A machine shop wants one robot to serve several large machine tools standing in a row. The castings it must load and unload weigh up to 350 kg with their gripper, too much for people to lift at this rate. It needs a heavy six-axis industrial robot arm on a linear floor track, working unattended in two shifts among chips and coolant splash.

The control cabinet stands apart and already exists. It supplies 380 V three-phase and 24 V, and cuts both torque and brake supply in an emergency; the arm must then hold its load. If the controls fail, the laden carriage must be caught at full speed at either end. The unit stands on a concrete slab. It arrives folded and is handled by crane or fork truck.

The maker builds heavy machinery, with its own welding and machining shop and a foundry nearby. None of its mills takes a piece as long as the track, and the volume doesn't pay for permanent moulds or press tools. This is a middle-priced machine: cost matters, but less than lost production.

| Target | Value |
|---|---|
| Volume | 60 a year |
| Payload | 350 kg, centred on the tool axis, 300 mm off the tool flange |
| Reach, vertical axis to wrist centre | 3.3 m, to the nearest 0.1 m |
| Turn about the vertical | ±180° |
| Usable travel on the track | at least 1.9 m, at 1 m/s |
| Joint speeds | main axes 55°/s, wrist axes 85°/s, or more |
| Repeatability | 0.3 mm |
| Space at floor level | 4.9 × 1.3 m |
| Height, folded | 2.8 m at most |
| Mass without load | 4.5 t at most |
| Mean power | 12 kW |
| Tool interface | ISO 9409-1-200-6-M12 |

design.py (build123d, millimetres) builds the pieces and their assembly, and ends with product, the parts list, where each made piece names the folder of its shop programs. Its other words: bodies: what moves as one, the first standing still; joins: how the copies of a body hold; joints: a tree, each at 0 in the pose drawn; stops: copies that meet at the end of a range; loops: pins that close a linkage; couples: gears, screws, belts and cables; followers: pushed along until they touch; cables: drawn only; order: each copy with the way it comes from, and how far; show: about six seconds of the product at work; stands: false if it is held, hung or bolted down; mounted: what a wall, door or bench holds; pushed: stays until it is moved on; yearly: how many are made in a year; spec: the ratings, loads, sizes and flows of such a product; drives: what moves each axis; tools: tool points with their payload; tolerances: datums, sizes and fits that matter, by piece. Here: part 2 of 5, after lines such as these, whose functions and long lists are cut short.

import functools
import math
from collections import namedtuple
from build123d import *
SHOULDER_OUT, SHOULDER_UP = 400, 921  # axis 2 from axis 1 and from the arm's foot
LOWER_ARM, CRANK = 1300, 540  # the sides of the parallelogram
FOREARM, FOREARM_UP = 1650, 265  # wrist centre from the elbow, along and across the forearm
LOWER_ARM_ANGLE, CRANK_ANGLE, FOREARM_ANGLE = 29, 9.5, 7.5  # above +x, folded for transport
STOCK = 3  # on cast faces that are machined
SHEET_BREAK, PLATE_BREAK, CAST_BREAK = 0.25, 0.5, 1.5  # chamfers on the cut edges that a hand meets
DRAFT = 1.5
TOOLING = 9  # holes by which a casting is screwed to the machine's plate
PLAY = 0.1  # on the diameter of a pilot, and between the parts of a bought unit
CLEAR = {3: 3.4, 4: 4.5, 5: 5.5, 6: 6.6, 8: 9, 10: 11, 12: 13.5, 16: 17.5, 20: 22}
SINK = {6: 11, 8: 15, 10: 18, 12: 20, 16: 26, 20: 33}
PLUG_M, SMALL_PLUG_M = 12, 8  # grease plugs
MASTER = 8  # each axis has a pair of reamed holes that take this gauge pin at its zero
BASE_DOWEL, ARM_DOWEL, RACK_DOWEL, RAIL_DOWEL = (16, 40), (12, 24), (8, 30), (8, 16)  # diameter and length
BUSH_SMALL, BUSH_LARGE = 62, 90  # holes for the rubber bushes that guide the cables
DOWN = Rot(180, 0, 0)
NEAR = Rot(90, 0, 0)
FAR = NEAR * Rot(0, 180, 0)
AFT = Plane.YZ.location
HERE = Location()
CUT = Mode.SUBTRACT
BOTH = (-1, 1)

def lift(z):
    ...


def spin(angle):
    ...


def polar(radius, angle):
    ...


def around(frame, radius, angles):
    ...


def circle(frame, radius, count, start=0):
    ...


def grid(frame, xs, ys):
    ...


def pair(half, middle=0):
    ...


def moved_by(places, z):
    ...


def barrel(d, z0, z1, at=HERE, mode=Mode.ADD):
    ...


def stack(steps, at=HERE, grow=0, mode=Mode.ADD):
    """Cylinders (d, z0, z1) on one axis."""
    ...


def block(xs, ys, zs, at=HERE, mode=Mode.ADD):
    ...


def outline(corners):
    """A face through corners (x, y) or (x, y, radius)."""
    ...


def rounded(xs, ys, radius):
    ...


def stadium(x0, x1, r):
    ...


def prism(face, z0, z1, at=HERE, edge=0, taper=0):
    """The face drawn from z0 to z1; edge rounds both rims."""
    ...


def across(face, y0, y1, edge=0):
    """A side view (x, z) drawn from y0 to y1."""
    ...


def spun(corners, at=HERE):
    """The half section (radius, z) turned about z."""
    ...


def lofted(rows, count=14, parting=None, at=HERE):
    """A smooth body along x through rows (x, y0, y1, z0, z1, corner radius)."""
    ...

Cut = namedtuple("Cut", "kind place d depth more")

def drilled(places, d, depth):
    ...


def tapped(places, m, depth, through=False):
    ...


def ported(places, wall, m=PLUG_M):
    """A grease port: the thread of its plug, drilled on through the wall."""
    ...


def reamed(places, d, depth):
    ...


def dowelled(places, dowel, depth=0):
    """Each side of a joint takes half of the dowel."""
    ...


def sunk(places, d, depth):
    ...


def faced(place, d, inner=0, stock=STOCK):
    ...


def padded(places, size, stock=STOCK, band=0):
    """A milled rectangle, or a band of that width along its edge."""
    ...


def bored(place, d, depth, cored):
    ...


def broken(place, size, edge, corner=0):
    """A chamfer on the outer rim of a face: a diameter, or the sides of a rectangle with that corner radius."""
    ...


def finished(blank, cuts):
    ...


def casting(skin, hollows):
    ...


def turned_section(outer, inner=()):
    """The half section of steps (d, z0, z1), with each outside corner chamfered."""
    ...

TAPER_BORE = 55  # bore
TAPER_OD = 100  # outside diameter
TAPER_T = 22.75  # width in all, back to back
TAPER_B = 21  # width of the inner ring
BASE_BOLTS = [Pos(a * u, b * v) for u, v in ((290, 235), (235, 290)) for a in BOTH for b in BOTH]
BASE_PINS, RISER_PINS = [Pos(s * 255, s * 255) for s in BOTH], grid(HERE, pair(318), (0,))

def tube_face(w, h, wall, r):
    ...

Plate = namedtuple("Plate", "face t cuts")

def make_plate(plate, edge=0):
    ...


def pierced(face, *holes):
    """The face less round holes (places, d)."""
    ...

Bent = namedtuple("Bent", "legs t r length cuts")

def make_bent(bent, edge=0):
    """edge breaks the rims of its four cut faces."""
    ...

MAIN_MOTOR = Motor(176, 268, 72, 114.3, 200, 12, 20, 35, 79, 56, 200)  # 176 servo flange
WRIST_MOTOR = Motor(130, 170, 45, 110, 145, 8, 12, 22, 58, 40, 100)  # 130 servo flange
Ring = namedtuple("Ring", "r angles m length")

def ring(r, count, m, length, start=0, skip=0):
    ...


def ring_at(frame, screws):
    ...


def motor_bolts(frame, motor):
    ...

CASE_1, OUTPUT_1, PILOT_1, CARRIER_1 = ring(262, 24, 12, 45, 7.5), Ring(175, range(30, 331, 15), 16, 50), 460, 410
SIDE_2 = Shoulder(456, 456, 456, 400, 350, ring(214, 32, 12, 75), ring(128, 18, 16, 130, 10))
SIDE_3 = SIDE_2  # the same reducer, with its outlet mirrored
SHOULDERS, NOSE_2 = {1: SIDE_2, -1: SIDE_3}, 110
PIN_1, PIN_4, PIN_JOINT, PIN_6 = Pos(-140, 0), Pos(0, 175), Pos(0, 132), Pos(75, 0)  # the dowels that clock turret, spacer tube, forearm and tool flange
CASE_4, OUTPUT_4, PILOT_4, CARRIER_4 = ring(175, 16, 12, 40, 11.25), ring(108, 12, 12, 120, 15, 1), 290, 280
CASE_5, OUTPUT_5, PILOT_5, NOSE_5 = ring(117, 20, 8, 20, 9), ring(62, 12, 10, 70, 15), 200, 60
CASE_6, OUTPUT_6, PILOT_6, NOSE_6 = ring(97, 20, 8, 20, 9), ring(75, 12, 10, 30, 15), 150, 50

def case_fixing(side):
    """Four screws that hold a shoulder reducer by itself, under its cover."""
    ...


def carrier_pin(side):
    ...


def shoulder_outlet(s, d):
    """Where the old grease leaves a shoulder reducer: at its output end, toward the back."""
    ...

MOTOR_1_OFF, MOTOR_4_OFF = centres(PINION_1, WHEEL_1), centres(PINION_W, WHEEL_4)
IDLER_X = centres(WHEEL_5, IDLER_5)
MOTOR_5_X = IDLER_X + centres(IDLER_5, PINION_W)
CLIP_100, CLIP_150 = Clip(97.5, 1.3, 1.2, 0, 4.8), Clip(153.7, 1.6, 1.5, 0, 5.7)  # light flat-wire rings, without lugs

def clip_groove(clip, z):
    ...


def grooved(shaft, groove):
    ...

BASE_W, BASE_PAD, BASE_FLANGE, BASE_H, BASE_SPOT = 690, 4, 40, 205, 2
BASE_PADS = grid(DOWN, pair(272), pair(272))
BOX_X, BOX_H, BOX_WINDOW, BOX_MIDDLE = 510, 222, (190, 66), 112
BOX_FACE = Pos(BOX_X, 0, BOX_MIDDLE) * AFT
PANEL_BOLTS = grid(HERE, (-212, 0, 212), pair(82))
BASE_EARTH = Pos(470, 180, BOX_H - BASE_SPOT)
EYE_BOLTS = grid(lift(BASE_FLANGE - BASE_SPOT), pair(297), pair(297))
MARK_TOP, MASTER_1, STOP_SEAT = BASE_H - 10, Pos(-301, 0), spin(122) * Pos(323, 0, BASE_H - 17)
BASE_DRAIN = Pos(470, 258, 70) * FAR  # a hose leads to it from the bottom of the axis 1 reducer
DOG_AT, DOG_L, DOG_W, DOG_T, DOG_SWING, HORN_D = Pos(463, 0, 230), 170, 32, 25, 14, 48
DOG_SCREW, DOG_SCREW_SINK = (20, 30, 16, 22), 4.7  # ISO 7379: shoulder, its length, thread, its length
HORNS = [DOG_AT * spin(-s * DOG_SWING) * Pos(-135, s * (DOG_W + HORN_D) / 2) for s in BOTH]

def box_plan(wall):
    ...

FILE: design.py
@functools.cache
def base_skin():
    with BuildPart() as skin:
        add(prism(rounded(pair(BASE_W / 2), pair(BASE_W / 2), 60), BASE_PAD, BASE_FLANGE, taper=3))
        fillet(skin.faces().sort_by(Axis.Z)[-1].edges(), 8)
        add(spun([(0, 20), (336, 20), (335.5, BASE_FLANGE - 1), (320, BASE_FLANGE + 4, 16), (312, 125, 300), (296, BASE_H - 12, 20), (286, BASE_H + STOCK), (0, BASE_H + STOCK)]))
        add(prism(box_plan(0), BASE_PAD, BOX_H, taper=1))
        block((BOX_X, BOX_X + 20), pair(BASE_W / 2), (0, BOX_H + 1), mode=CUT)  # a core forms the connector face
        add(spun([(0, BASE_H + STOCK), (300, BASE_H + STOCK), (304, BOX_H + 1), (0, BOX_H + 1)]), mode=CUT)
        for angle in (90, 180, 270):  # zero marks
            add(prism(rounded((280, 313), pair(18), 6), 110, MARK_TOP, spin(angle), taper=2))
        add(prism(rounded((280, 345), pair(45), 8), 30, BASE_H - 15, spin(122), taper=2))  # seat for an added stop block
        add(spun([(0, -15), (31, -15), (30, STOCK), (0, STOCK)], DOG_AT))
        add([spun([(0, -15), (HORN_D / 2 + 0.4, -15), (HORN_D / 2 - 0.8, DOG_T, 3), (0, DOG_T)], at) for at in HORNS])
        for pad in BASE_PADS:
            add(prism(rounded(pair(65), pair(65), 45), -BASE_PAD, STOCK, pad, taper=5))
    return skin.part


def base_hollows():
    w, h = BOX_WINDOW
    return [spun([(0, -10), (290, -10), (284, 125), (272, BASE_H - 32, 14), (PILOT_1 / 2 - STOCK, BASE_H - 32), (PILOT_1 / 2 - STOCK, BASE_H + 10), (0, BASE_H + 10)]),
            prism(box_plan(22), 26, BOX_MIDDLE + h - 6),
            prism(rounded(pair(w), pair(h), 20), -60, 15, BOX_FACE)]


def base_cuts():
    top, bolts, stop_block = lift(BASE_H), [lift(BASE_FLANGE) * p for p in BASE_BOLTS], grid(STOP_SEAT, (0,), pair(20))
    return [*padded(BASE_PADS, (150, 150)), *faced(top, 590, PILOT_1 - 10), *bored(top, PILOT_1, 32, PILOT_1 - 2 * STOCK),
            *tapped(ring_at(top, CASE_1), 12, 28),
            *drilled(bolts, CLEAR[20], BASE_FLANGE), *sunk(bolts, 36, BASE_SPOT),
            *sunk(moved_by(EYE_BOLTS, BASE_SPOT), 42, BASE_SPOT), *tapped(EYE_BOLTS, 20, BASE_FLANGE - BASE_SPOT, True),
            *tapped([BOX_FACE * p for p in PANEL_BOLTS], 6, 13), *sunk([BASE_EARTH * lift(BASE_SPOT)], 42, BASE_SPOT), *tapped([BASE_EARTH], 8, 14),
            *dowelled([p * DOWN for p in BASE_PINS], BASE_DOWEL), *reamed([lift(MARK_TOP) * MASTER_1], MASTER, 15), *ported([BASE_DRAIN], 23),
            *sunk(moved_by(stop_block, BASE_SPOT), 34, BASE_SPOT), *tapped(stop_block, 16, 30),
            *faced(DOG_AT, 66), *sunk([DOG_AT], DOG_SCREW[0], DOG_SCREW_SINK), *tapped([DOG_AT * lift(-DOG_SCREW_SINK)], DOG_SCREW[2], DOG_SCREW[3] + 4)]


def make_base():
    return finished(casting(base_skin(), base_hollows()), base_cuts())


def stop_dog():
    half, eye = DOG_W / 2, 28
    side = [(-DOG_L, half, 4), (-60, half, 40), (-eye, eye, 40), (eye, eye, eye - 2)]
    return Plate(outline([(c[0], -c[1], c[2]) for c in side] + side[::-1]), DOG_T, drilled([lift(DOG_T)], DOG_SCREW[0] + 0.25, DOG_T))


def make_stop_dog():
    return make_plate(stop_dog())


PANEL_T, PANEL_GASKET_T, PANEL_GAP, PANEL_SPACER_D = 5, 5, 3.5, 12  # spacers leave the foam squeezed by 30%
PLUG_AT = [Pos(-100, 0), Pos(-20, 0)]  # motor power, signals
PLUG_BOLTS, PLUG_CUT_OUT, PLUG_DEEP = grid(HERE, pair(16), pair(51.5)), (35, 82), 14  # size 16B bulkhead housing
BOARD_AT, BOARD, BOARD_R, BOARD_T, BOARD_GAP = Pos(100, 0), (130, 80), 3, 1.6, 10
BOARD_BOLTS = grid(HERE, (-59, 0, 59), pair(34))
BUTTONS = grid(HERE, [(k - 2.5) * 18 for k in range(6)], (22,))
BUTTON_H = BOARD_GAP + PANEL_T - 1  # long-stem tactile switches, which end 1 under the membrane
BOARD_LAMP = Pos(29, -33)
BATTERY_AT, BATTERY_BOLTS = Pos(-160, 0), grid(HERE, (0,), pair(40))


def panel_face(hole):
    return pierced(rounded(pair(228), pair(95), 10), (PANEL_BOLTS, hole))


def button_membrane():  # it shuts the holes of buttons and lamp
    return Plate(rounded(pair(BOARD[0] / 2 + 2), pair(BOARD[1] / 2 + 2), 6), 1, [])


def make_button_membrane():
    return make_plate(button_membrane())


def panel_gasket():
    with BuildSketch() as face:
        add(panel_face(PANEL_SPACER_D + 0.5))
        add(rounded(pair(BOX_WINDOW[0]), pair(BOX_WINDOW[1]), 20), mode=CUT)
    return Plate(face.sketch, PANEL_GASKET_T, [])


def make_panel_gasket():
    return make_plate(panel_gasket())


def connector_panel():
    board = BOARD_AT * lift(PANEL_T)
    with BuildSketch() as face:
        add(pierced(panel_face(7), ([BOARD_AT * p for p in BUTTONS], 13), ([BOARD_AT * BOARD_LAMP], 5)))
        with Locations(*PLUG_AT):
            RectangleRounded(*PLUG_CUT_OUT, 3, mode=CUT)
    holes = tapped([lift(PANEL_T) * at * p for at in PLUG_AT for p in PLUG_BOLTS], 4, PANEL_T, True)
    holes += tapped([board * p for p in BOARD_BOLTS] + [lift(PANEL_T) * BATTERY_AT * p for p in BATTERY_BOLTS], 3, PANEL_T, True)
    return Plate(face.sketch, PANEL_T, holes)


def make_connector_panel():
    return make_plate(connector_panel(), SHEET_BREAK)


def make_brake_board():
    return prism(pierced(rounded(pair(BOARD[0] / 2), pair(BOARD[1] / 2), BOARD_R), (BOARD_BOLTS, 3.2)), 0, BOARD_T)


# ---------------------------------------------------------------- turret
TURRET_UP, TURRET_FLOOR, SADDLE = 246, 40, 360
SHOULDER = Pos(-SHOULDER_OUT, 0, SHOULDER_UP - TURRET_UP)
CHEEK_IN, CHEEK_OUT, RING_PILOT = 205, 290, 36
CHEEK_PANEL = {-1: 246, 1: 268}  # the far cheek, which takes the arm's side loads, is thicker
HUB_Y = 200  # where the lower arm and the crank meet their reducers
SIDES = {-1: NEAR, 1: FAR}
UPRIGHT = Plane((0, 0, 0), x_dir=(0, 0, 1), z_dir=(-1, 0, 0)).location
# height, right side, left side, back, front, corner
TUB = [(2, -266, 266, -266, 266, 264), (85, -268, 268, -268, 268, 255), (170, -278, 278, -268, 286, 200), (260, -284, 284, -266, 318, 140),
       (360, -284, 284, -262, 372, 100), (490, -284, 284, -255, 478, 60), (620, -284, 284, -250, 568, 45)]
TUB_ROOM = [(TURRET_FLOOR + STOCK, -243, 243, -246, 243, 236), (100, -243, 243, -245, 243, 222), (170, -240, 240, -243, 258, 170),
            (260, -220, 220, -241, 290, 105), (330, -204, 204, -238, 326, 70), (400, -196, 196, -236, 372, 50)]
CHEEK_WINDOW = [(-68, 286, 16), (165, 282, 14), (160, 332, 24), (-28, 400, 26)]
CHEEK_RIM = [(-96, 258, 30), (190, 256, 24), (184, 348, 40), (-44, 432, 44)]
SHELF_Y, SHELF_Z, SHELF_T = 372, 195, 54
POCKET_XS, POCKET_L, POCKET_W, POCKET_H, POCKET_WALL, POCKET_R = (-217, 165), 165, 200, 100, 8, 16
POCKET_AT = [Pos(x, s * SHELF_Y, SHELF_Z) * SIDES[s] for s in BOTH for x in POCKET_XS]
POCKET_BOLTS = grid(HERE, pair(32), (0,))
DAMPER_D, DAMPER_H, STOP_R, STOP_FRONT, STOP_BACK = 50, 30, 264, 221, -14
CRANK_YS, CRANK_SOLE = (-188, -149), [(-170, -150), (470, -290)]  # the crank's faces, and its lower edge from hub to heel
SOLE_ANGLE = math.degrees(math.atan2(CRANK_SOLE[1][1] - CRANK_SOLE[0][1], CRANK_SOLE[1][0] - CRANK_SOLE[0][0]))
CRANK_STOP, HEEL_BACK = -30.5, 80  # the crank's turn at which it meets a damper inside the tub, and that damper's place from the heel
CRANK_DOWN = SHOULDER * Rot(0, -CRANK_ANGLE - CRANK_STOP, 0)
HEEL_STOP = CRANK_DOWN * Pos(0, sum(CRANK_YS) / 2) * NEAR * Pos(*CRANK_SOLE[1]) * spin(SOLE_ANGLE) * Pos(-HEEL_BACK, -DAMPER_H) * FAR
HEEL_LUG, HEEL_LUG_T = [(-32, -32, 30), (32, -32, 30), (32, 72), (-32, 72)], 48  # on the tub's side wall
SHAFT_RELIEF_D, SHAFT_RELIEF = 190, 5  # in the near cheek, where the link shaft's flange passes
DAMPER_AT = [SHOULDER * Pos(0, 240) * NEAR * spin(STOP_FRONT) * Pos(STOP_R, 0) * NEAR, SHOULDER * Pos(12, -176, -268) * NEAR * spin(142) * NEAR,
             SHOULDER * Pos(0, 240) * NEAR * spin(STOP_BACK) * Pos(STOP_R, 0) * FAR, HEEL_STOP]
DAMPER_LUG = (-125, 28), (-34, 42), (-48, 0)  # behind the crank's damper; it runs into the tub's wall, which feeds it
PORTS_1 = grid(lift(TURRET_FLOOR + STOCK), (-60,), pair(60))
SEAT_1, SKIRT_ZS = 23, (-12, 14)  # the floor of the counterbores for the carrier's screws; the skirt and its stop lug
ARM_LUG_ANGLES, MASTER_2_Y = (46.5, -27.5), 235  # of the lower arm's stop lugs


def cheek(side):
    return SHOULDER * Pos(0, side * CHEEK_OUT) * SIDES[side]


@functools.cache
def turret_skin():
    shelf = [(-300, 120), (-300, SHELF_Y + STOCK, 10), (-132, SHELF_Y + STOCK, 10), (-90, 305, 25), (38, 305, 25), (80, SHELF_Y + STOCK, 10), (250, SHELF_Y + STOCK, 10), (250, 60)]
    with BuildPart() as skin:
        add(lofted(TUB, 9, at=UPRIGHT))
        add(across(outline([(300, 318), (300, 700), (-330, 700), (-215, 585), (-110, 520, 200), (95, 468, 120)]), -300, 300), mode=CUT)
        add(prism(rounded(pair(CHEEK_IN), (SADDLE, 900), 45), -700, 400, AFT), mode=CUT)
        for s in BOTH:
            add(across(outline([(-520, 540), (-135, 252, 30), (300, 252), (300, 700), (-520, 700)]), s * CHEEK_PANEL[s], s * 320), mode=CUT)
            add(across(outline(CHEEK_RIM), s * (CHEEK_IN + 10), s * 274, edge=9))
            r = SHOULDERS[s].ring / 2
            add(spun([(0, CHEEK_IN - CHEEK_OUT - 1), (r, CHEEK_IN - CHEEK_OUT - 1, 8), (r, STOCK), (0, STOCK)], cheek(s)))
            add(prism(outline([(c[0], s * c[1], *c[2:]) for c in shelf[::-s]]), SHELF_Z - SHELF_T / 2, SHELF_Z + SHELF_T / 2, edge=6))
        barrel(450, -5, 10)
        add(spun([(250, 5), (274, 5), (274, -12), (290, -12, 4), (290, 14, 8), (250, 60)]) & prism(outline([(0, 0), polar(500, 135), polar(500, 225)]), -20, 70))  # skirt
        add(prism(rounded((-312, -276), pair(15), 3), *SKIRT_ZS))
        for spur in ([polar(190, STOP_FRONT), (*polar(312, STOP_FRONT), 6), (70, -340), (100, -150)], [(160, -130), (315, -185), (*polar(304, STOP_BACK), 8), polar(205, STOP_BACK)]):
            add(SHOULDER * across(outline(spur), CHEEK_IN + 8, 272, edge=5))
        block(*DAMPER_LUG, DAMPER_AT[1])
        add(boss(CRANK_DOWN * CRANK_PIN, SHAFT_RELIEF_D, -CHEEK_IN - SHAFT_RELIEF, CRANK_YS[0], edge=4), mode=CUT)
    return skin.part


def turret_hollows():
    with BuildPart() as bores:
        for s, side in SHOULDERS.items():
            stack([(side.pilot + 8, -95, -RING_PILOT), (side.pilot - 2 * STOCK, -RING_PILOT, 10)], cheek(s))
        stack([(CARRIER_1 - 2 * STOCK, -10, -STOCK), (BUSH_LARGE, -10, 60)])
        barrel(MAIN_MOTOR.pilot - 2 * STOCK, -10, 60, Pos(MOTOR_1_OFF, 0))
    with BuildPart() as room:
        add(lofted(TUB_ROOM, 7, at=UPRIGHT))
        add(prism(outline(HEEL_LUG), -HEEL_LUG_T, 0, HEEL_STOP), mode=CUT)
    return [room.part, bores.part, across(outline(CHEEK_WINDOW), -300, 300),
            prism(outline([(-118, 232, 22), (118, 232, 22), (140, 290, 20), (-140, 290, 20)]), -400, -200, AFT)]


def turret_cuts():
    motor, floor = Pos(MOTOR_1_OFF, 0, TURRET_FLOOR), ring_at(lift(TURRET_FLOOR + STOCK), OUTPUT_1)
    cuts = [*bored(lift(-5) * DOWN, CARRIER_1, 5, 80), *bored(Pos(MOTOR_1_OFF, 0) * DOWN, MAIN_MOTOR.pilot, TURRET_FLOOR + STOCK, MAIN_MOTOR.pilot - 2 * STOCK),
            *padded([motor], (180, 180)), *tapped(motor_bolts(motor, MAIN_MOTOR), 12, 24),
            *drilled(floor, CLEAR[16], TURRET_FLOOR + STOCK), *sunk(floor, SINK[16], TURRET_FLOOR + STOCK - SEAT_1), *dowelled([PIN_1 * DOWN], BASE_DOWEL),
            *reamed([lift(SKIRT_ZS[1]) * MASTER_1], MASTER, SKIRT_ZS[1] - SKIRT_ZS[0] + 1),
            *reamed([SHOULDER * Rot(0, -LOWER_ARM_ANGLE - ARM_LUG_ANGLES[0], 0) * Pos(SIDE_2.ring / 2, MASTER_2_Y) * AFT], MASTER, 15),
            *padded(POCKET_AT, (190, 70)), *tapped([at * p for at in POCKET_AT for p in POCKET_BOLTS], 16, 30), *tapped(DAMPER_AT, 10, 20),
            *ported(PORTS_1, TURRET_FLOOR + STOCK + 1)]
    for s, side in SHOULDERS.items():
        cuts += faced(cheek(s), side.ring + 6, side.pilot - 10) + bored(cheek(s), side.pilot, RING_PILOT + 1, side.pilot - 2 * STOCK) + tapped(ring_at(cheek(s), side.case), 12, 28)
        cuts += tapped(ring_at(cheek(s), case_fixing(side)), 10, 22) + drilled([cheek(s) * shoulder_outlet(s, side.ring)], 16, (side.ring - side.pilot) / 2)
        cuts += broken(cheek(s), side.ring, CAST_BREAK)
    return cuts


def turret_tooling():  # through the seats of the fork pockets
    return drilled(grid(lift(SHELF_Z + SHELF_T / 2), [x + dx for x in POCKET_XS for dx in pair(55)], pair(345)), TOOLING, SHELF_T)


def make_turret():
    return finished(casting(turret_skin(), turret_hollows()), turret_cuts() + turret_tooling())


POCKET_SLOT = (116, 56)


def pocket_cuts():
    """The slot lets a key reach the two screws."""
    return drilled([DOWN * p for p in POCKET_BOLTS], CLEAR[16], POCKET_WALL) + [Cut("slot", lift(POCKET_W), POCKET_SLOT, POCKET_WALL, 0)]


def pocket_tube():
    return prism(tube_face(POCKET_H, POCKET_W, POCKET_WALL, POCKET_R), -POCKET_L / 2, POCKET_L / 2, lift(POCKET_W / 2) * AFT)


def make_fork_pocket():
    return finished(pocket_tube(), pocket_cuts())


CASE_2_FLANGE, SHOULDER_COVER_T, SHOULDER_COVER_BORE, ADAPTER_T = 35, 25, 170, 25
COVER_RECESS, CASE_2_DEEP = 13, 88  # a reducer's body reaches that far into its cover and into the turret's ring
ADAPTER_SCREWS = Ring(122, [90 * k + a for k in range(4) for a in (-14, 0, 14)], 10, 25)
ADAPTER = [(SHOULDER_COVER_BORE - PLAY, -8, 0), (300, 0, ADAPTER_T)], [(MAIN_MOTOR.pilot, -8, ADAPTER_T)]
ADAPTER_R = ADAPTER[0][1][0] / 2
PORTS_2 = [spin(a) * Pos(ADAPTER_R, 0, ADAPTER_T / 2) * AFT for a in (120, 300)]


def shoulder_cover(side):
    top = lift(SHOULDER_COVER_T)
    with BuildSketch() as face:
        Circle(side.cover / 2)
        Circle(SHOULDER_COVER_BORE / 2 - STOCK, mode=CUT)
    return Plate(face.sketch, SHOULDER_COVER_T, [
        *bored(DOWN, side.pilot, COVER_RECESS, SHOULDER_COVER_BORE - 2 * STOCK),
        *bored(lift(COVER_RECESS) * DOWN, SHOULDER_COVER_BORE, SHOULDER_COVER_T - COVER_RECESS, SHOULDER_COVER_BORE - 2 * STOCK),
        *drilled(ring_at(top, side.case), CLEAR[12], SHOULDER_COVER_T), *sunk(ring_at(top, side.case), SINK[12], 5),
        *tapped(ring_at(top, ADAPTER_SCREWS), 10, SHOULDER_COVER_T - COVER_RECESS, True), *broken(top, side.cover, PLATE_BREAK), *broken(DOWN, side.cover, PLATE_BREAK)])


def make_axis_2_cover():
    return make_plate(shoulder_cover(SIDE_2))


def make_axis_3_cover():
    return make_plate(shoulder_cover(SIDE_3))


def adapter_cuts():
    screws = ring_at(lift(ADAPTER_T), ADAPTER_SCREWS)
    return [*drilled(screws, CLEAR[10], ADAPTER_T), *sunk(screws, SINK[10], 11), *tapped(motor_bolts(lift(ADAPTER_T), MAIN_MOTOR), 12, ADAPTER_T, True),
            *ported(PORTS_2, round(ADAPTER_R - MAIN_MOTOR.pilot / 2) + 1)]


def make_motor_adapter():
    return finished(spun(turned_section(*ADAPTER)), adapter_cuts())


# ---------------------------------------------------------------- pivots: two taper roller bearings in an eye, on a flanged shaft
# near face of the part that holds the shaft, the eye's two faces, the shaft's flange
Pivot = namedtuple("Pivot", "face near far flange screws")
ELBOW_PIVOT = Pivot(-232, -140, 65, 156, ring(62, 8, 8, 16, 22.5))
LINK_PIVOT = Pivot(-190, -145, -65, 126, ring(50, 6, 8, 16))
JOURNAL, SEAL_W, BEARING_DEEP, SLEEVE_L, PIVOT_FLANGE, NUT_M, NUT_D, NUT_T = 70, 10, 34, 60, 12, 50, 70, 14
NUT_PITCH, EYE_CORE = 1.5, 86
RING_BACK = BEARING_DEEP - TAPER_T  # the inner ring's back, inside the eye's face


def pivot_steps(pivot):
    """Along z from the flange's seat. The cones slide on, and a slotted M50x1.5 nut with a nylon ring clamps them."""
    first, end = pivot.near + RING_BACK - pivot.face, pivot.far - RING_BACK + SLEEVE_L - pivot.face
    return [(pivot.flange, -PIVOT_FLANGE, 0), (JOURNAL - 0.04, 0, first), (TAPER_BORE - 0.01, first, end - 5), (NUT_M, end - 5, end + NUT_T + 3)]


def pivot_cuts(pivot):
    screws = ring_at(lift(-PIVOT_FLANGE) * DOWN, pivot.screws)
    return drilled(screws, CLEAR[8], PIVOT_FLANGE) + sunk(screws, SINK[8], 7)


def make_elbow_shaft():
    return finished(spun(turned_section(pivot_steps(ELBOW_PIVOT))), pivot_cuts(ELBOW_PIVOT))


def make_link_shaft():
    return finished(spun(turned_section(pivot_steps(LINK_PIVOT))), pivot_cuts(LINK_PIVOT))


SLEEVE = [(JOURNAL - 0.04, 0, SLEEVE_L)], [(TAPER_BORE + 0.06, 0, SLEEVE_L)]


def make_pivot_sleeve():
    return spun(turned_section(*SLEEVE))


def cone_spacer(pivot):
    """Between the cones, ground to the length that gives their preload. Its collar keeps it in line until the shaft is in."""
    half = (pivot.far - pivot.near) / 2 - BEARING_DEEP + TAPER_T - TAPER_B
    collar = min(half - 3.75, 20)
    return [(64, -half, -collar), (EYE_CORE - 4, -collar, collar), (64, collar, half)], [(TAPER_BORE + 0.2, -half, half)]


def make_elbow_spacer():
    return spun(turned_section(*cone_spacer(ELBOW_PIVOT)))


def make_link_spacer():
    return spun(turned_section(*cone_spacer(LINK_PIVOT)))


def eye_port(at, pivot, d, angle):
    """A grease port between the two bearings of an eye."""
    return near_face(at, (pivot.near + pivot.far) / 2) * spin(angle) * Pos(d / 2, 0) * AFT


def near_face(at, y):
    return at * Pos(0, y) * NEAR


def far_face(at, y):
    return at * Pos(0, y) * FAR


def eye_cuts(at, pivot, d):
    faces = near_face(at, pivot.near), far_face(at, pivot.far)
    return [c for f in faces for c in faced(f, d, EYE_CORE) + bored(f, TAPER_OD - 0.02, BEARING_DEEP, EYE_CORE)]


def shaft_seat_cuts(at, pivot, d, depth):
    face = near_face(at, pivot.face)
    return faced(face, d, JOURNAL - 10) + bored(face, JOURNAL, depth, JOURNAL - 2 * STOCK) + tapped(ring_at(face, pivot.screws), 8, 17)


def with_draft(d, height):
    """What is left of a boss's diameter that far from its parting."""
    return round(d - 2 * abs(height) * math.tan(math.radians(DRAFT)), 1)


def boss(at, d, y0, y1, parting=None, edge=0):
    """A round boss along y; with a parting at that y it has draft."""
    def rim(y):
        return d / 2 - (0 if parting is None else abs(y - parting) * math.tan(math.radians(DRAFT))), y, *([edge] if edge else [])

    middle = [(d / 2, parting)] if parting is not None and y0 < parting < y1 else []
    return spun([(0, y0), rim(y0), *middle, rim(y1), (0, y1)], at * FAR)


def hub_cuts(face, d, side, depth=8):
    return faced(face, d, NOSE_2 - 10) + bored(face, NOSE_2, depth, NOSE_2 - 2 * STOCK) + tapped(ring_at(face, side.output), 16, 32) + dowelled([face * carrier_pin(side)], ARM_DOWEL)


def tooling_holes(spots, y0, y1):
    """Through the spots (x, z), from the near side."""
    return drilled([near_face(Pos(x, 0, z), y0) for x, z in spots], TOOLING, y1 - y0)


# ---------------------------------------------------------------- lower arm: x from the shoulder to the elbow, z to its front
ARM_WALL, ARM_HUB, FORK_FROM, FORK_YS, FORK_FAR = 24, 150, 1050, (-145, 70), 113
# along, near side, far side, back, front, corner
ARM_ROWS = [(-125, -110, 196, -120, 162, 12), (-60, -110, 196, -168, 196, 14), (20, -110, 196, -178, 214, 16), (140, -114, 178, -130, 224, 18),
            (260, -120, 142, -78, 230, 18), (400, -130, 124, -52, 232, 18), (600, -147, 120, -61, 231, 18), (860, -170, 116, -79, 209, 18),
            (1100, -192, 112, -81, 151, 16), (LOWER_ARM, -205, 108, -82, 84, 14)]
ELBOW, ARM_HUB_D, FORK_BOSS = Pos(LOWER_ARM, 0), 376, 176
ARM_SLOT = [(368, 32, 10), (555, 48, 38), (548, 128, 38), (360, 112, 10)]
ARM_HOLE, ARM_PORT = Pos(1150, 0, 25), Pos(930, 0, 60)  # the port is in the far wall
STOP_LUGS = [Rot(0, -angle, 0) * Pos(STOP_R, 0) for angle in ARM_LUG_ANGLES]
# A toroidal roller bearing joins lower arm and crank in the link's plane, so that the link's pull does not tilt the reducers
CROSS_BORE, CROSS_OD, CROSS_YS, CROSS_BOSS, CROSS_BOSS_YS, CROSS_CORE = 100, 150, (-124, -74), 196, (-133, -62), 136
# A damper on the arm's back meets the crank when axis 3 is that far past its zero
ELBOW_STOP_X, ELBOW_STOP_Z, ELBOW_OVERRUN = 430, -60, 1
ELBOW_STOP = Pos(ELBOW_STOP_X, 0, ELBOW_STOP_Z) * Rot(-DRAFT, 0, 0) * Pos(0, -42) * DOWN
MASTER_3 = Pos(-105, 0, 20)  # from the elbow, along and across the forearm
SLOT_PLATE_AT, SLOT_PLATE_T, SLOT_PLATE_BOLTS = near_face(Pos(400, 0, 76), -134), 3, grid(HERE, (-53,), pair(26))
HARNESS_CLAMP_BOLTS, HARNESS_DEEP = grid(HERE, (0,), pair(27)), 58


def cross_boss():
    return boss(HERE, CROSS_BOSS, CROSS_BOSS_YS[0] - STOCK, CROSS_BOSS_YS[1], edge=2)

@functools.cache
def lower_arm_skin():
    with BuildPart() as skin:
        add(lofted(ARM_ROWS, 18, parting=0))
        add(boss(HERE, ARM_HUB_D, ARM_HUB, HUB_Y + STOCK, ARM_HUB, edge=4))
        add(boss(ELBOW, FORK_BOSS, ELBOW_PIVOT.face - STOCK, FORK_FAR + STOCK, 0, edge=4))
        add([lug * across(rounded((-30, 24), pair(28), 6), 120, 266) for lug in STOP_LUGS])
        add(STOP_LUGS[1] * across(rounded((-95, 0), pair(26), 6), 124, HUB_Y - 6))
        add(across(rounded((40, 95), (168, 200), 6), -132, -90))  # zero mark
        add(cross_boss())
        add(prism(rounded(pair(30, ELBOW_STOP_X), (ELBOW_STOP_Z, -42), 4), 0, 72, NEAR, taper=DRAFT))
        add(prism(rounded((-70, -34), pair(44), 6), -16, 0, SLOT_PLATE_AT, taper=3))
    return skin.part


def lower_arm_hollows():
    room = [(x - 10 * (k == 0), y0 + ARM_WALL, min(y1 - ARM_WALL, ARM_HUB - 4), z0 + ARM_WALL + 3, z1 - ARM_WALL - 3, 14) for k, (x, y0, y1, z0, z1, r) in enumerate(ARM_ROWS[:-1])]
    mouth = across(outline([(-200, 20), (-200, -230), (75, -230), (-55, -95, 100), (-122, 20)]), -130, ARM_HUB - 2)
    return [lofted(room, 17) - cross_boss(), mouth - cross_boss(), boss(HERE, CROSS_CORE, -150, -50),
            prism(rounded((FORK_FROM, LOWER_ARM + 120), FORK_YS, 25), -110, 190),
            across(outline(ARM_SLOT), -160, -90), boss(ARM_HOLE, 55, -215, -130), boss(ARM_PORT, BUSH_SMALL, 70, 130),
            boss(HERE, NOSE_2 - 2 * STOCK, ARM_HUB + 22, HUB_Y + 10), boss(ELBOW, JOURNAL - 2 * STOCK, ELBOW_PIVOT.face - 10, FORK_FAR + 10)]


def lower_arm_tooling():  # in the far wall, behind the slot and the hole
    return tooling_holes([(385, 55), (385, 95), (450, 60), (450, 100), (520, 88), (1150, 25)], 65, 130)


def lower_arm_cuts():
    far, cross = far_face(ELBOW, FORK_FAR), near_face(HERE, CROSS_BOSS_YS[0])
    return [*hub_cuts(far_face(HERE, HUB_Y), 380, SIDE_2), *shaft_seat_cuts(ELBOW, ELBOW_PIVOT, 180, FORK_YS[0] - ELBOW_PIVOT.face),
            *faced(far, 180, JOURNAL - 10), *bored(far, JOURNAL, FORK_FAR - FORK_YS[1], JOURNAL - 2 * STOCK),
            *faced(cross, CROSS_BOSS + 6, CROSS_CORE), *bored(cross, CROSS_OD - 0.05, CROSS_YS[1] - CROSS_BOSS_YS[0], CROSS_CORE),
            Cut("groove", near_face(HERE, CROSS_YS[0]), CLIP_150.groove, CLIP_150.slot, CROSS_OD - 1),
            *broken(far_face(HERE, HUB_Y), with_draft(ARM_HUB_D, HUB_Y - ARM_HUB), CAST_BREAK), *broken(cross, CROSS_BOSS, CAST_BREAK),
            *broken(far * spin(180), with_draft(FORK_BOSS, FORK_FAR), CAST_BREAK), *broken(near_face(ELBOW, ELBOW_PIVOT.face), with_draft(FORK_BOSS, ELBOW_PIVOT.face), CAST_BREAK),
            *tapped([ELBOW_STOP], 10, 20), *tapped([SLOT_PLATE_AT * p for p in SLOT_PLATE_BOLTS], 6, 13),
            *reamed([STOP_LUGS[0] * Pos(24, MASTER_2_Y) * AFT], MASTER, 55),
            *reamed([far_face(ELBOW * Rot(0, LOWER_ARM_ANGLE - FOREARM_ANGLE, 0) * MASTER_3, FORK_FAR)], MASTER, FORK_FAR - FORK_YS[1] + 1)]


def make_lower_arm():
    return finished(casting(lower_arm_skin(), lower_arm_hollows()), lower_arm_cuts() + lower_arm_tooling())


def slot_plate():
    """It carries the harness's clamp, through the slot."""
    return Plate(pierced(rounded((-64, 22), pair(41), 4), (SLOT_PLATE_BOLTS + HARNESS_CLAMP_BOLTS, CLEAR[6])), SLOT_PLATE_T, [])


def make_slot_plate():
    return make_plate(slot_plate())


# ---------------------------------------------------------------- crank and link
CRANK_PIN = Pos(CRANK, 0)
CRANK_OUTLINE = [(-170, 170, 160), (*CRANK_SOLE[0], 150), (*CRANK_SOLE[1], 40), (490, -70, 40), (CRANK + 72, -70, 66), (CRANK + 72, 72, 66), (330, 72, 300), (90, 170, 160)]
LEVER_FORK, LEVER_FAR = (-150, -60), -20  # the link's forks
ANVIL = [tuple((spin(LOWER_ARM_ANGLE - CRANK_ANGLE - ELBOW_OVERRUN) * Pos(x, ELBOW_STOP_Z - DAMPER_H + 0.5)).position)[:2] for x in (490, 380)]
CRANK_CHEEK = [(385, -130, 15), (480, -130, 15), (490, -68, 40), (CRANK + 70, -68, 66), (CRANK + 70, 70, 66), ANVIL[0], (*ANVIL[1], 10)]  # it clears the axis 1 motor
CRANK_BRIDGE = [(388, -127, 12), (478, -127, 12), (478, -76, 12), (454, -40, 30), (454, -12, 12), (388, -12, 12)]
BRIDGE_CORE = rounded((408, 436), (-107, -32), 12)
JOURNAL_Y, JOURNAL_FLANGE, JOURNAL_SCREWS, JOURNAL_SINK = -151, 16, ring(75, 8, 10, 50, 22.5), 13
JOURNAL_GROOVE = clip_groove(CLIP_100, CROSS_YS[1] - JOURNAL_Y)
CROSS_JOURNAL = [(NOSE_2 - 0.02, -20, 0), (176, 0, JOURNAL_FLANGE), (112, JOURNAL_FLANGE, CROSS_YS[0] - JOURNAL_Y), (CROSS_BORE + 0.02, CROSS_YS[0] - JOURNAL_Y, CROSS_YS[1] - JOURNAL_Y + 7)]


@functools.cache
def crank_skin():
    with BuildPart() as skin:
        add(prism(outline(CRANK_OUTLINE), 0, CRANK_YS[1] - CRANK_YS[0], near_face(HERE, CRANK_YS[1]), taper=2))
        fillet(skin.faces().sort_by(Axis.Y)[0].edges(), 4)
        add(boss(HERE, 304, -HUB_Y - STOCK, CRANK_YS[0] + 5, CRANK_YS[0] + 5))
        add(boss(CRANK_PIN, 128, LINK_PIVOT.face - STOCK, CRANK_YS[0] + 5, CRANK_YS[0] + 5))
        add(across(outline(CRANK_BRIDGE), CRANK_YS[1] - 1, LEVER_FORK[1] + 1))
        add(across(outline(CRANK_CHEEK), LEVER_FORK[1], LEVER_FAR - 4))
        add(boss(CRANK_PIN, 128, LEVER_FAR - 5, LEVER_FAR + STOCK))
    return skin.part


def crank_hollows():
    return [boss(HERE, NOSE_2 - 2 * STOCK, -HUB_Y - 30, CRANK_YS[1] + 30), boss(CRANK_PIN, JOURNAL - 2 * STOCK, -HUB_Y - 30, LEVER_FAR + 30), across(BRIDGE_CORE, CRANK_YS[1], LEVER_FAR + 30)]


def crank_tooling():
    return tooling_holes([(-110, -120), (-20, 158), (300, 60), (440, -240)], *CRANK_YS)


def crank_cuts():
    hub, far = near_face(HERE, -HUB_Y), far_face(CRANK_PIN, LEVER_FAR)
    return [*hub_cuts(hub, 310, SIDE_3, HUB_Y + CRANK_YS[1]), *shaft_seat_cuts(CRANK_PIN, LINK_PIVOT, 134, CRANK_YS[1] - LINK_PIVOT.face),
            *faced(far, 134, JOURNAL - 10), *bored(far, JOURNAL, LEVER_FAR - LEVER_FORK[1], JOURNAL - 2 * STOCK),
            *faced(far_face(HERE, JOURNAL_Y), CROSS_JOURNAL[1][0] + 4, NOSE_2 - 10, CRANK_YS[1] - JOURNAL_Y),
            *drilled(ring_at(hub, JOURNAL_SCREWS), CLEAR[10], HUB_Y + JOURNAL_Y), *sunk(ring_at(hub, JOURNAL_SCREWS), SINK[10], JOURNAL_SINK)]


def make_crank():
    return finished(casting(crank_skin(), crank_hollows()), crank_cuts() + crank_tooling())


def crank_journal_cuts():
    return tapped(ring_at(DOWN, JOURNAL_SCREWS), 10, JOURNAL_FLANGE, True)


def make_crank_journal():
    return finished(grooved(spun(turned_section(CROSS_JOURNAL)), JOURNAL_GROOVE), crank_journal_cuts())


LINK_Y, LINK_T, LINK_WAIST, LINK_EYE = (LINK_PIVOT.near + LINK_PIVOT.far) / 2, 58, 52, 138
LINK_STEPS = [(250, -260), (1095, -260), (680, 50), (330, 50)]
LINK_PORTS = [eye_port(at, LINK_PIVOT, LINK_EYE, angle) for at, angle in ((HERE, 225), (ELBOW, 315))]
# along, back, front
LINK_ROWS = [(0, -62, 62), (110, -112, 22), (280, -172, -30), (530, -204, -56), (765, -198, -44), (940, -146, -2), (1120, -84, 46), (LOWER_ARM, -62, 62)]


@functools.cache
def link_skin():
    with BuildPart() as skin:
        add(lofted([(x, *pair(LINK_T / 2, LINK_Y), z0, z1, 11) for x, z0, z1 in LINK_ROWS], 16, parting=LINK_Y))
        for s in BOTH:
            add(across(outline(LINK_STEPS), LINK_Y + s * LINK_WAIST / 2, LINK_Y + s * LINK_T), mode=CUT)
        for x in (0, LOWER_ARM):
            add(boss(Pos(x, 0), LINK_EYE, LINK_PIVOT.near - STOCK, LINK_PIVOT.far + STOCK, LINK_Y))
    return skin.part


def link_hollows():
    return [boss(Pos(x, 0), EYE_CORE, LINK_PIVOT.near - 30, LINK_PIVOT.far + 30) for x in (0, LOWER_ARM)]


def link_tooling():
    return tooling_holes([(105, -75), (105, -5), (1195, -40), (1195, 30)], *pair(LINK_T / 2, LINK_Y))


def link_cuts():
    return eye_cuts(HERE, LINK_PIVOT, LINK_EYE + 4) + eye_cuts(ELBOW, LINK_PIVOT, LINK_EYE + 4) + ported(LINK_PORTS, (LINK_EYE - EYE_CORE) / 2 + 1, SMALL_PLUG_M)


def make_link():
    return finished(casting(link_skin(), link_hollows()), link_cuts() + link_tooling())


# ---------------------------------------------------------------- elbow housing: the elbow at its origin, the forearm along -x
HOUSING_D, HOUSING_FRONT, HOUSING_SEAT, HOUSING_BACK = 390, -223, -168, -135
AXIS_4 = Pos(HOUSING_SEAT, 0, FOREARM_UP) * AFT
MOTOR_4_ANGLE = 15  # above the axis, clear of the lever
CARRIER_4_AT, MOTOR_4_AT = AXIS_4 * spin(MOTOR_4_ANGLE), AXIS_4 * Pos(*polar(MOTOR_4_OFF, MOTOR_4_ANGLE), HOUSING_BACK - HOUSING_SEAT)
TUBE_SEAL, BACK_4 = (58, 72, 8), AXIS_4 * lift(HOUSING_BACK - HOUSING_SEAT + STOCK)  # the seal round the reducer's cable tube; the ring's back
PORTS_4 = around(BACK_4, 70, (120, 210))
ELBOW_EYE, MASTER_4, PINION_4_ROOM = 164, Pos(0, 168), 56  # the pinion's room ends inside the carrier's face, which seals it
ELBOW_PORT = eye_port(HERE, ELBOW_PIVOT, ELBOW_EYE, 270)
LEVER_PIN = Rot(0, FOREARM_ANGLE - CRANK_ANGLE, 0) * Pos(CRANK, 0) * Rot(0, CRANK_ANGLE - FOREARM_ANGLE, 0)
LEVER_YS = (-134, 58)
LEVER_SIDE = [(-205, 88), (-40, -72, 40), (55, -72, 60), (205, 100, 110), (520, -56, 66), (640, -10, 60), (590, 78, 60), (316, 203, 30), (112, 196, 40), (25, 135, 70), (-95, 150, 60), (-150, 215), (-205, 215)]
LEVER_ROOM = [(-260, 60), (-40, -120), (700, -120), (700, 130), (500, 96), (310, 179, 20), (120, 172, 20), (32, 110, 60), (-150, 120)]
RIB_YS, RIB = (-108, -56), [(-190, 426), (55, 378, 300), (166, 186), (104, 176), (22, 322, 200), (-190, 366)]


def lever_plan(near, far, fork_near, fork_far):
    return prism(outline([(-270, near), (312, near, 150), (440, fork_near, 60), (720, fork_near), (720, fork_far), (440, fork_far, 60), (312, far, 150), (-270, far)]), -130, 300)


@functools.cache
def housing_ring():
    r, front, back = HOUSING_D / 2, HOUSING_FRONT - HOUSING_SEAT, HOUSING_BACK - HOUSING_SEAT + STOCK
    return spun([(0, front), (r, front, 4), (r, back, 12), (0, back)], AXIS_4)


@functools.cache
def elbow_housing_skin():
    with BuildPart() as skin:
        add(across(outline(LEVER_SIDE), -200, 80))
        add(lever_plan(*LEVER_YS, LINK_PIVOT.face + 4, LEVER_FAR - 4), mode=Mode.INTERSECT)
        sides = skin.faces().filter_by(lambda f: abs(f.normal_at().Y) > 0.5)
        fillet([e for e in sides.edges() if sum(e in f.edges() for f in sides) == 1], 8)
        add(housing_ring())
        add(across(outline(RIB), *RIB_YS, edge=10))
        add(across(outline([(-160, 110), (-40, 110), (-40, 146), (-100, 175, 70), (-128, 350), (-160, 350)]), LEVER_YS[0] - 4, LEVER_YS[0] + 30, edge=6))
        add(boss(HERE, ELBOW_EYE, ELBOW_PIVOT.near - STOCK, ELBOW_PIVOT.far + STOCK))
        add(boss(LEVER_PIN, 140, LINK_PIVOT.face - STOCK, LEVER_FAR + STOCK))
        add(prism(rounded(pair(22), pair(48), 6), 180, 201, Pos(-182, 0, FOREARM_UP) * NEAR))  # pad for the user's brackets
        add(prism(rounded(pair(20), pair(16), 6), 180, 212, Pos(-190, 0, FOREARM_UP)))  # zero mark
    return skin.part


def elbow_housing_hollows():
    with BuildPart() as channel:
        add(across(outline(LEVER_ROOM), -200, 80))
        add(lever_plan(LEVER_YS[0] + 24, LEVER_YS[1] - 24, *LEVER_FORK), mode=Mode.INTERSECT)
        add(boss(HERE, 160, -200, 80), mode=CUT)
        barrel(HOUSING_D + 4, -70, 40, AXIS_4, CUT)
    with BuildPart() as recess:
        stack([(CARRIER_4 + 20, -70, -6), (CARRIER_4 - 2 * STOCK, -6, -STOCK), (BUSH_SMALL, -STOCK, 45)], AXIS_4)
        stack([(PINION_4_ROOM, -40, -10), (WRIST_MOTOR.pilot - 2 * STOCK, -10, 10)], MOTOR_4_AT)
    return [channel.part, recess.part, boss(HERE, EYE_CORE, -160, 90), boss(LEVER_PIN, JOURNAL - 2 * STOCK, -210, 0)]


def elbow_housing_tooling():
    """Across the rib and the lever, and along the ring."""
    return (tooling_holes([(-30, 372)], *RIB_YS) + tooling_holes([(-95, 50)], *LEVER_YS) + tooling_holes([(450, 50)], LINK_PIVOT.face, 0),
            drilled(around(BACK_4, 172, (-35, 50, 150)), TOOLING, HOUSING_BACK + STOCK - HOUSING_FRONT))


def elbow_housing_cuts():
    seat, far = CARRIER_4_AT * DOWN, far_face(LEVER_PIN, LEVER_FAR)
    return [*eye_cuts(HERE, ELBOW_PIVOT, 168), *shaft_seat_cuts(LEVER_PIN, LINK_PIVOT, 144, LEVER_FORK[0] - LINK_PIVOT.face),
            *faced(far, 144, JOURNAL - 10), *bored(far, JOURNAL, LEVER_FAR - LEVER_FORK[1], JOURNAL - 2 * STOCK),
            *bored(seat * lift(6), CARRIER_4, 6, BUSH_SMALL - 4), *bored(seat, *TUBE_SEAL[1:], BUSH_SMALL), *tapped(ring_at(seat, OUTPUT_4), 12, 23),
            *padded([MOTOR_4_AT], (138, 138)), *bored(MOTOR_4_AT, WRIST_MOTOR.pilot, 8, WRIST_MOTOR.pilot - 2 * STOCK),
            *tapped(motor_bolts(MOTOR_4_AT, WRIST_MOTOR), 8, 16), *ported(PORTS_4, HOUSING_BACK - HOUSING_SEAT + STOCK + 1),
            *tapped(grid(Pos(-182, -201, FOREARM_UP) * NEAR, (0,), (-30, 0, 30)), 8, 14), *ported([ELBOW_PORT], (ELBOW_EYE - EYE_CORE) / 2 + 1, SMALL_PLUG_M),
            *reamed([far_face(MASTER_3, LEVER_YS[1])], MASTER, 15), *reamed([AXIS_4 * MASTER_4 * lift(HOUSING_FRONT - HOUSING_SEAT) * DOWN], MASTER, 45),
            *reamed([BACK_4 * MASTER_4], MASTER, 50)]


def make_elbow_housing():
    return finished(casting(elbow_housing_skin(), elbow_housing_hollows()), sum(elbow_housing_tooling(), elbow_housing_cuts()))


# ---------------------------------------------------------------- spacer tube and forearm
CASE_4_FRONT, SPACER_L, SPACER_FLANGE, SPACER_WALL = -283, 459, 22, 14
FOREARM_L, FOREARM_FLANGE, JOINT_D, JOINT_PILOT = FOREARM + CASE_4_FRONT - SPACER_L, 24, 296, 200
JOINT_SCREWS = ring(132, 20, 12, 40, 9)
SPACER_DS = (324, 264)  # at the reducer and at the forearm


def spacer_skin():
    """Along z, from the reducer to the forearm."""
    r0, r1, end = SPACER_DS[0] / 2, SPACER_DS[1] / 2, SPACER_L + STOCK
    with BuildPart() as skin:
        add(spun([(0, -STOCK), (188, -STOCK), (187, SPACER_FLANGE + 0.5), (r0, SPACER_FLANGE + 1, 2), (r1, SPACER_L - 34, 6), (JOINT_D / 2, SPACER_L - 28, 4), (JOINT_D / 2, end), (0, end)]))
        for z, top in ((60, 172), (350, 152)):  # pads for the user's cable clamps
            add(prism(rounded(pair(16), pair(14), 6), 120, top, lift(z) * FAR, taper=3))
    return skin.part


def spacer_hollows():
    r0, r1 = PILOT_4 / 2 - STOCK, JOINT_PILOT / 2 - STOCK
    return [spun([(0, -40), (r0, -40), (r0, 50), (SPACER_DS[1] / 2 - SPACER_WALL + 1, SPACER_L - 70, 30), (r1, SPACER_L - 40, 10), (r1, SPACER_L + 40), (0, SPACER_L + 40)])]


def spacer_cuts():
    end, back = lift(SPACER_L), lift(SPACER_FLANGE - 1)
    return [*faced(DOWN, 382, PILOT_4 - 10), *bored(DOWN, PILOT_4, 10, PILOT_4 - 2 * STOCK), *faced(end, JOINT_D + 6, JOINT_PILOT - 10),
            *bored(end, JOINT_PILOT, 8, JOINT_PILOT - 2 * STOCK), *tapped(ring_at(end, JOINT_SCREWS), 12, 19), *dowelled([PIN_4 * DOWN, end * PIN_JOINT], ARM_DOWEL),
            *drilled(ring_at(back, CASE_4), CLEAR[12], SPACER_FLANGE - 1), Cut("back", back, 382, 2, 330)]


def spacer_tooling():  # through the inner lip
    return drilled(circle(lift(SPACER_L + STOCK), 110, 4), TOOLING, 75)


def make_spacer_tube():
    return finished(casting(spacer_skin(), spacer_hollows()), spacer_cuts() + spacer_tooling())


# The forearm has the wrist centre at its origin. Along, near side, far side, half height, corner
FOREARM_ROWS = [(100, 104, 182, 106, 28), (200, 30, 182, 114, 48), (300, -58, 182, 119, 72), (390, -98, 170, 119, 88), (480, -101, 135, 106, 92),
                (590, -94, 100, 94, 90), (700, -99, 99, 99, 95), (800, -109, 109, 109, 105), (FOREARM_L - 15, -116, 116, 116, 112)]
FOREARM_PADS = [(370, 30, 130), (370, 30, -128), (270, 70, -126)]  # for the user's cable clamps
FOREARM_WALL, WINDOW_END, WINDOW_HALF, WRIST_SWEEP = 13, 420, 80, 204
DRUM_Y, MOTOR_5_Y, GEAR_FLOOR, GEAR_FACE, GEAR_ROOM, GEAR_CASE = 112, 130, 160, 202, 93, 111  # the gear case is on the far side
AXIS_5, MOTOR_5_AT, IDLER_AT = far_face(HERE, DRUM_Y), near_face(Pos(MOTOR_5_X, 0), MOTOR_5_Y), far_face(Pos(IDLER_X, 0), GEAR_FLOOR - 2)
GEAR_COVER_AT, GEAR_COVER_T, GASKET_T, GASKET_SET = far_face(Pos(MOTOR_5_X / 2, 0), GEAR_FACE), 6, 1, 0.8  # as cut, and squeezed
GEAR_COVER_BOLTS = grid(HERE, (-MOTOR_5_X / 2, -45, 45, MOTOR_5_X / 2), pair(102)) + around(Pos(MOTOR_5_X / 2, 0), 102, (-45, 0, 45)) + around(Pos(-MOTOR_5_X / 2, 0), 102, (135, 180, 225))
FOREARM_ROOT = Pos(FOREARM_L, 0) * AFT
PORTS_5 = grid(near_face(HERE, DRUM_Y - STOCK), (150,), pair(60))
MASTER_5 = Pos(CASE_5.r, 0)
# The axis 6 cables are clamped on a bracket in the window and on a mast beside their motor, and bow freely between the two
LEAD_Z, LEAD_BRACKET_H, LEAD_T = 33, 207, 4
LEAD_BRACKET_AT = near_face(Pos(380, 0, LEAD_Z), MOTOR_5_Y - STOCK) * spin(-90)
LEAD_BRACKET_BOLTS, LEAD_CLAMP_AT = grid(HERE, pair(12), (-22,)), lift(LEAD_BRACKET_H - 12) * FAR * spin(90)
LEAD_CLAMP, LEAD_CLAMP_BOLTS, LEADS = (24, 44, 16), grid(HERE, (0,), pair(16)), ((-5, 9), (6, 6))  # the place and diameter of each cable


@functools.cache
def forearm_skin():
    r = JOINT_D / 2
    with BuildPart() as skin:
        add(lofted([(x, y0, y1, -h, h, c) for x, y0, y1, h, c in FOREARM_ROWS], 14))
        add(boss(HERE, 2 * WRIST_SWEEP, -150, DRUM_Y - STOCK), mode=CUT)
        add(spun([(0, -STOCK), (129, -STOCK), (129, 36, 14), (108, 66), (0, 66)], AXIS_5))
        add(across(stadium(0, MOTOR_5_X, GEAR_CASE), MOTOR_5_Y + 5, GEAR_FACE + STOCK))
        add(spun([(0, -FOREARM_FLANGE - 2), (r, -FOREARM_FLANGE - 2), (r, STOCK), (JOINT_PILOT / 2 + STOCK, STOCK), (JOINT_PILOT / 2 + STOCK, 6), (0, 6)], FOREARM_ROOT * spin(45)))
        for x, y, top in FOREARM_PADS:
            add(prism(rounded(pair(20, x), pair(14, y), 6), *sorted((top, top * 0.85))))
    return skin.part


def forearm_hollows():
    room = [(x, y0 + FOREARM_WALL, min(y1 - FOREARM_WALL, MOTOR_5_Y - 10), FOREARM_WALL - h, h - FOREARM_WALL, c - FOREARM_WALL) for x, y0, y1, h, c in FOREARM_ROWS[2:-1]]
    return [lofted([*room, (FOREARM_L + 15, -86, 86, -86, 86, 76)], 13),
            across(stadium(MOTOR_5_X - 20, WINDOW_END - WINDOW_HALF, WINDOW_HALF), -150, MOTOR_5_Y - STOCK),
            across(stadium(100, MOTOR_5_X, WINDOW_HALF - 1), -150, DRUM_Y - STOCK - 1),
            across(stadium(0, MOTOR_5_X, GEAR_ROOM), GEAR_FLOOR, GEAR_FACE + 10), boss(HERE, PILOT_5 - 2 * STOCK, 100, GEAR_FLOOR + 2),
            boss(Pos(MOTOR_5_X, 0), WRIST_MOTOR.pilot - 2 * STOCK, 100, GEAR_FLOOR + 2)]


def forearm_cuts():
    seat, back = AXIS_5 * DOWN, FOREARM_ROOT * DOWN * lift(FOREARM_FLANGE)
    return [*faced(seat, 264, PILOT_5 - 10), *bored(seat, PILOT_5, GEAR_FLOOR - DRUM_Y + 2, PILOT_5 - 2 * STOCK), *tapped(ring_at(seat, CASE_5), 8, 18),
            *padded([MOTOR_5_AT], (134, 134)), *bored(MOTOR_5_AT, WRIST_MOTOR.pilot, 8, WRIST_MOTOR.pilot - 2 * STOCK), *tapped(motor_bolts(MOTOR_5_AT, WRIST_MOTOR), 8, 16),
            *padded([GEAR_COVER_AT], (MOTOR_5_X + 2 * GEAR_CASE + 10, 2 * GEAR_CASE + 10)), *tapped([GEAR_COVER_AT * p for p in GEAR_COVER_BOLTS], 6, 12),
            *sunk([IDLER_AT * lift(2)], 36, 2), *reamed([IDLER_AT], 25, 26),
            Cut("spigot", FOREARM_ROOT, JOINT_D + 6, 6, JOINT_PILOT - PLAY), Cut("back", back, JOINT_D + 6, 2, 244),
            *drilled(ring_at(back, JOINT_SCREWS), CLEAR[12], FOREARM_FLANGE), *ported(PORTS_5, GEAR_FLOOR - DRUM_Y + STOCK + 1),
            *dowelled([FOREARM_ROOT * PIN_JOINT], ARM_DOWEL), *reamed([near_face(MASTER_5, DRUM_Y)], MASTER, 15), *tapped([LEAD_BRACKET_AT * p for p in LEAD_BRACKET_BOLTS], 6, 12)]


def forearm_tooling():  # in the far wall, behind the window
    return tooling_holes([(392, z) for z in pair(40)], 110, 180)


def make_forearm():
    return finished(casting(forearm_skin(), forearm_hollows()), forearm_cuts() + forearm_tooling())


def lead_bracket():
    holes = drilled(moved_by(LEAD_BRACKET_BOLTS, LEAD_T), CLEAR[6], LEAD_T) + tapped([LEAD_CLAMP_AT * p for p in LEAD_CLAMP_BOLTS], 4, LEAD_T, True)
    return Bent([(-32, 0), (0, 0), (0, LEAD_BRACKET_H)], LEAD_T, LEAD_T, LEAD_CLAMP[1], holes)


def make_lead_bracket():
    return make_bent(lead_bracket())


def gear_cover():
    return Plate(pierced(stadium(*pair(MOTOR_5_X / 2), GEAR_CASE), (GEAR_COVER_BOLTS, 7)), GEAR_COVER_T, [])


def make_gear_cover():
    return make_plate(gear_cover(), SHEET_BREAK)


def gear_cover_gasket():
    with BuildSketch() as face:
        add(gear_cover().face)
        add(stadium(*pair(MOTOR_5_X / 2), GEAR_ROOM), mode=CUT)
    return Plate(face.sketch, GASKET_T, [])


def make_gear_cover_gasket():
    return make_plate(gear_cover_gasket())


# ---------------------------------------------------------------- wrist: the wrist centre at its origin, the flange down
DISC_D, DISC_YS, MOTOR_6_Z, CASE_6_Z, TOOL_T = 214, (70, 90), -70, -200, 25
AXIS_6, MOTOR_6_AT, DISC_FACE = lift(CASE_6_Z), lift(MOTOR_6_Z), far_face(HERE, DISC_YS[1])
WRIST_COVER_BOLTS = grid(HERE, (-80,), pair(20))
PORTS_6 = [spin(a) * Pos(100, 0, CASE_6_Z + 96) * AFT for a in (0, 180)]
MASTER_6, EAR = Pos(-CASE_6.r, 0), Rot(0, -FOREARM_ANGLE, 0)  # the ear has axis 5's mastering hole
MAST_X, MAST_Y = 98, -46
MAST_AT, MAST_BOLTS = Pos(MAST_X, MAST_Y) * AFT, grid(HERE, pair(11), (-85,))


@functools.cache
def wrist_body_skin():
    top = MOTOR_6_Z - 4
    with BuildPart() as cradle:  # the disc's rim sweeps down into the barrel
        add(boss(HERE, DISC_D, -70, DISC_YS[1] + STOCK, edge=4))
        add(prism(outline([(-80, -115), (DISC_YS[0] - 3, -30, 90), (DISC_YS[0] - 3, 120), (-80, 120)]), -120, 120, AFT), mode=CUT)
        add(boss(HERE, DISC_D - 26, -80, DISC_YS[0]), mode=CUT)
        block(pair(70), pair(DISC_YS[0] - 3), (top, 0), mode=CUT)  # room for the motor's corners
    with BuildPart() as skin:
        add(spun([(0, CASE_6_Z - STOCK), (107, CASE_6_Z - STOCK), (107, CASE_6_Z + 14, 2), (88, CASE_6_Z + 14, 3), (88, CASE_6_Z + 28, 3), (103, CASE_6_Z + 30, 4),
                  (99, top - 22, 30), (88, top, 4), (0, top)]))
        add(prism(rounded(pair(70), (-70, 80), 12), top - 22, top))
        add(prism(rounded(pair(64), pair(57), 8), top - 1, MOTOR_6_Z + STOCK))
        barrel(126, top - 1, MOTOR_6_Z + STOCK)  # the land that seals round the motor's pilot
        add(prism(rounded((60, MAST_X), pair(23, MAST_Y), 3), top - 22, top))
        add(EAR * across(stadium(100, CASE_5.r, 12), DISC_YS[0], DISC_YS[1] + STOCK))
        add(cradle.part)
        add(boss(HERE, 272, DISC_YS[1] + STOCK, 130), mode=CUT)
    return skin.part


def wrist_body_hollows():
    r, pilot = PILOT_6 / 2, WRIST_MOTOR.pilot / 2 - STOCK
    return [spun([(0, -10), (r - STOCK, -10), (r - STOCK, 16), (r + 2, 16), (r + 2, 102, 10), (pilot, 104), (pilot, 140), (0, 140)], AXIS_6),
            boss(HERE, NOSE_5 - 2 * STOCK, DISC_YS[0] - 2, 110)]


def wrist_body_cuts():
    seat = AXIS_6 * DOWN
    return [*faced(seat, 220, PILOT_6 - 10), *bored(seat, PILOT_6, 17, PILOT_6 - 2 * STOCK), *tapped(ring_at(seat, CASE_6), 8, 14, True),
            *padded([MOTOR_6_AT], (134, 118)), Cut("groove", MOTOR_6_AT, 130, STOCK + 1, WRIST_MOTOR.pilot - 10),
            *bored(MOTOR_6_AT, WRIST_MOTOR.pilot, 8, WRIST_MOTOR.pilot - 2 * STOCK), *tapped(motor_bolts(MOTOR_6_AT, WRIST_MOTOR), 8, 15),
            *faced(DISC_FACE, 272, NOSE_5 - 10), *bored(DISC_FACE, NOSE_5, 7, NOSE_5 - 2 * STOCK), *tapped(ring_at(DISC_FACE, OUTPUT_5), 10, DISC_YS[1] - DISC_YS[0], True),
            *tapped([near_face(HERE, DISC_YS[0]) * p for p in WRIST_COVER_BOLTS], 5, 10), *ported(PORTS_6, 32), *tapped([MAST_AT * p for p in MAST_BOLTS], 5, 11),
            *reamed([far_face(EAR * MASTER_5, DISC_YS[1])], MASTER, DISC_YS[1] - DISC_YS[0] + 1), *reamed([AXIS_6 * MASTER_6 * DOWN], MASTER, 15)]


def make_wrist_body():
    return finished(casting(wrist_body_skin(), wrist_body_hollows()), wrist_body_cuts())


def wrist_cover():
    with BuildSketch() as face:
        Circle(DISC_D / 2 - 14)
        with Locations((0, MOTOR_6_Z + 1)):
            Rectangle(DISC_D, DISC_D, align=(Align.CENTER, Align.MAX), mode=CUT)
    return Plate(pierced(face.sketch, (WRIST_COVER_BOLTS, 5.5)), 2, [])


def make_wrist_cover():
    return make_plate(wrist_cover())


def lead_mast():
    return Plate(pierced(rounded(pair(20), (-94, 125), 4), (MAST_BOLTS, CLEAR[5])), LEAD_T, tapped(moved_by(LEAD_CLAMP_BOLTS, LEAD_T), 4, LEAD_T, True))


def make_lead_mast():
    return make_plate(lead_mast())
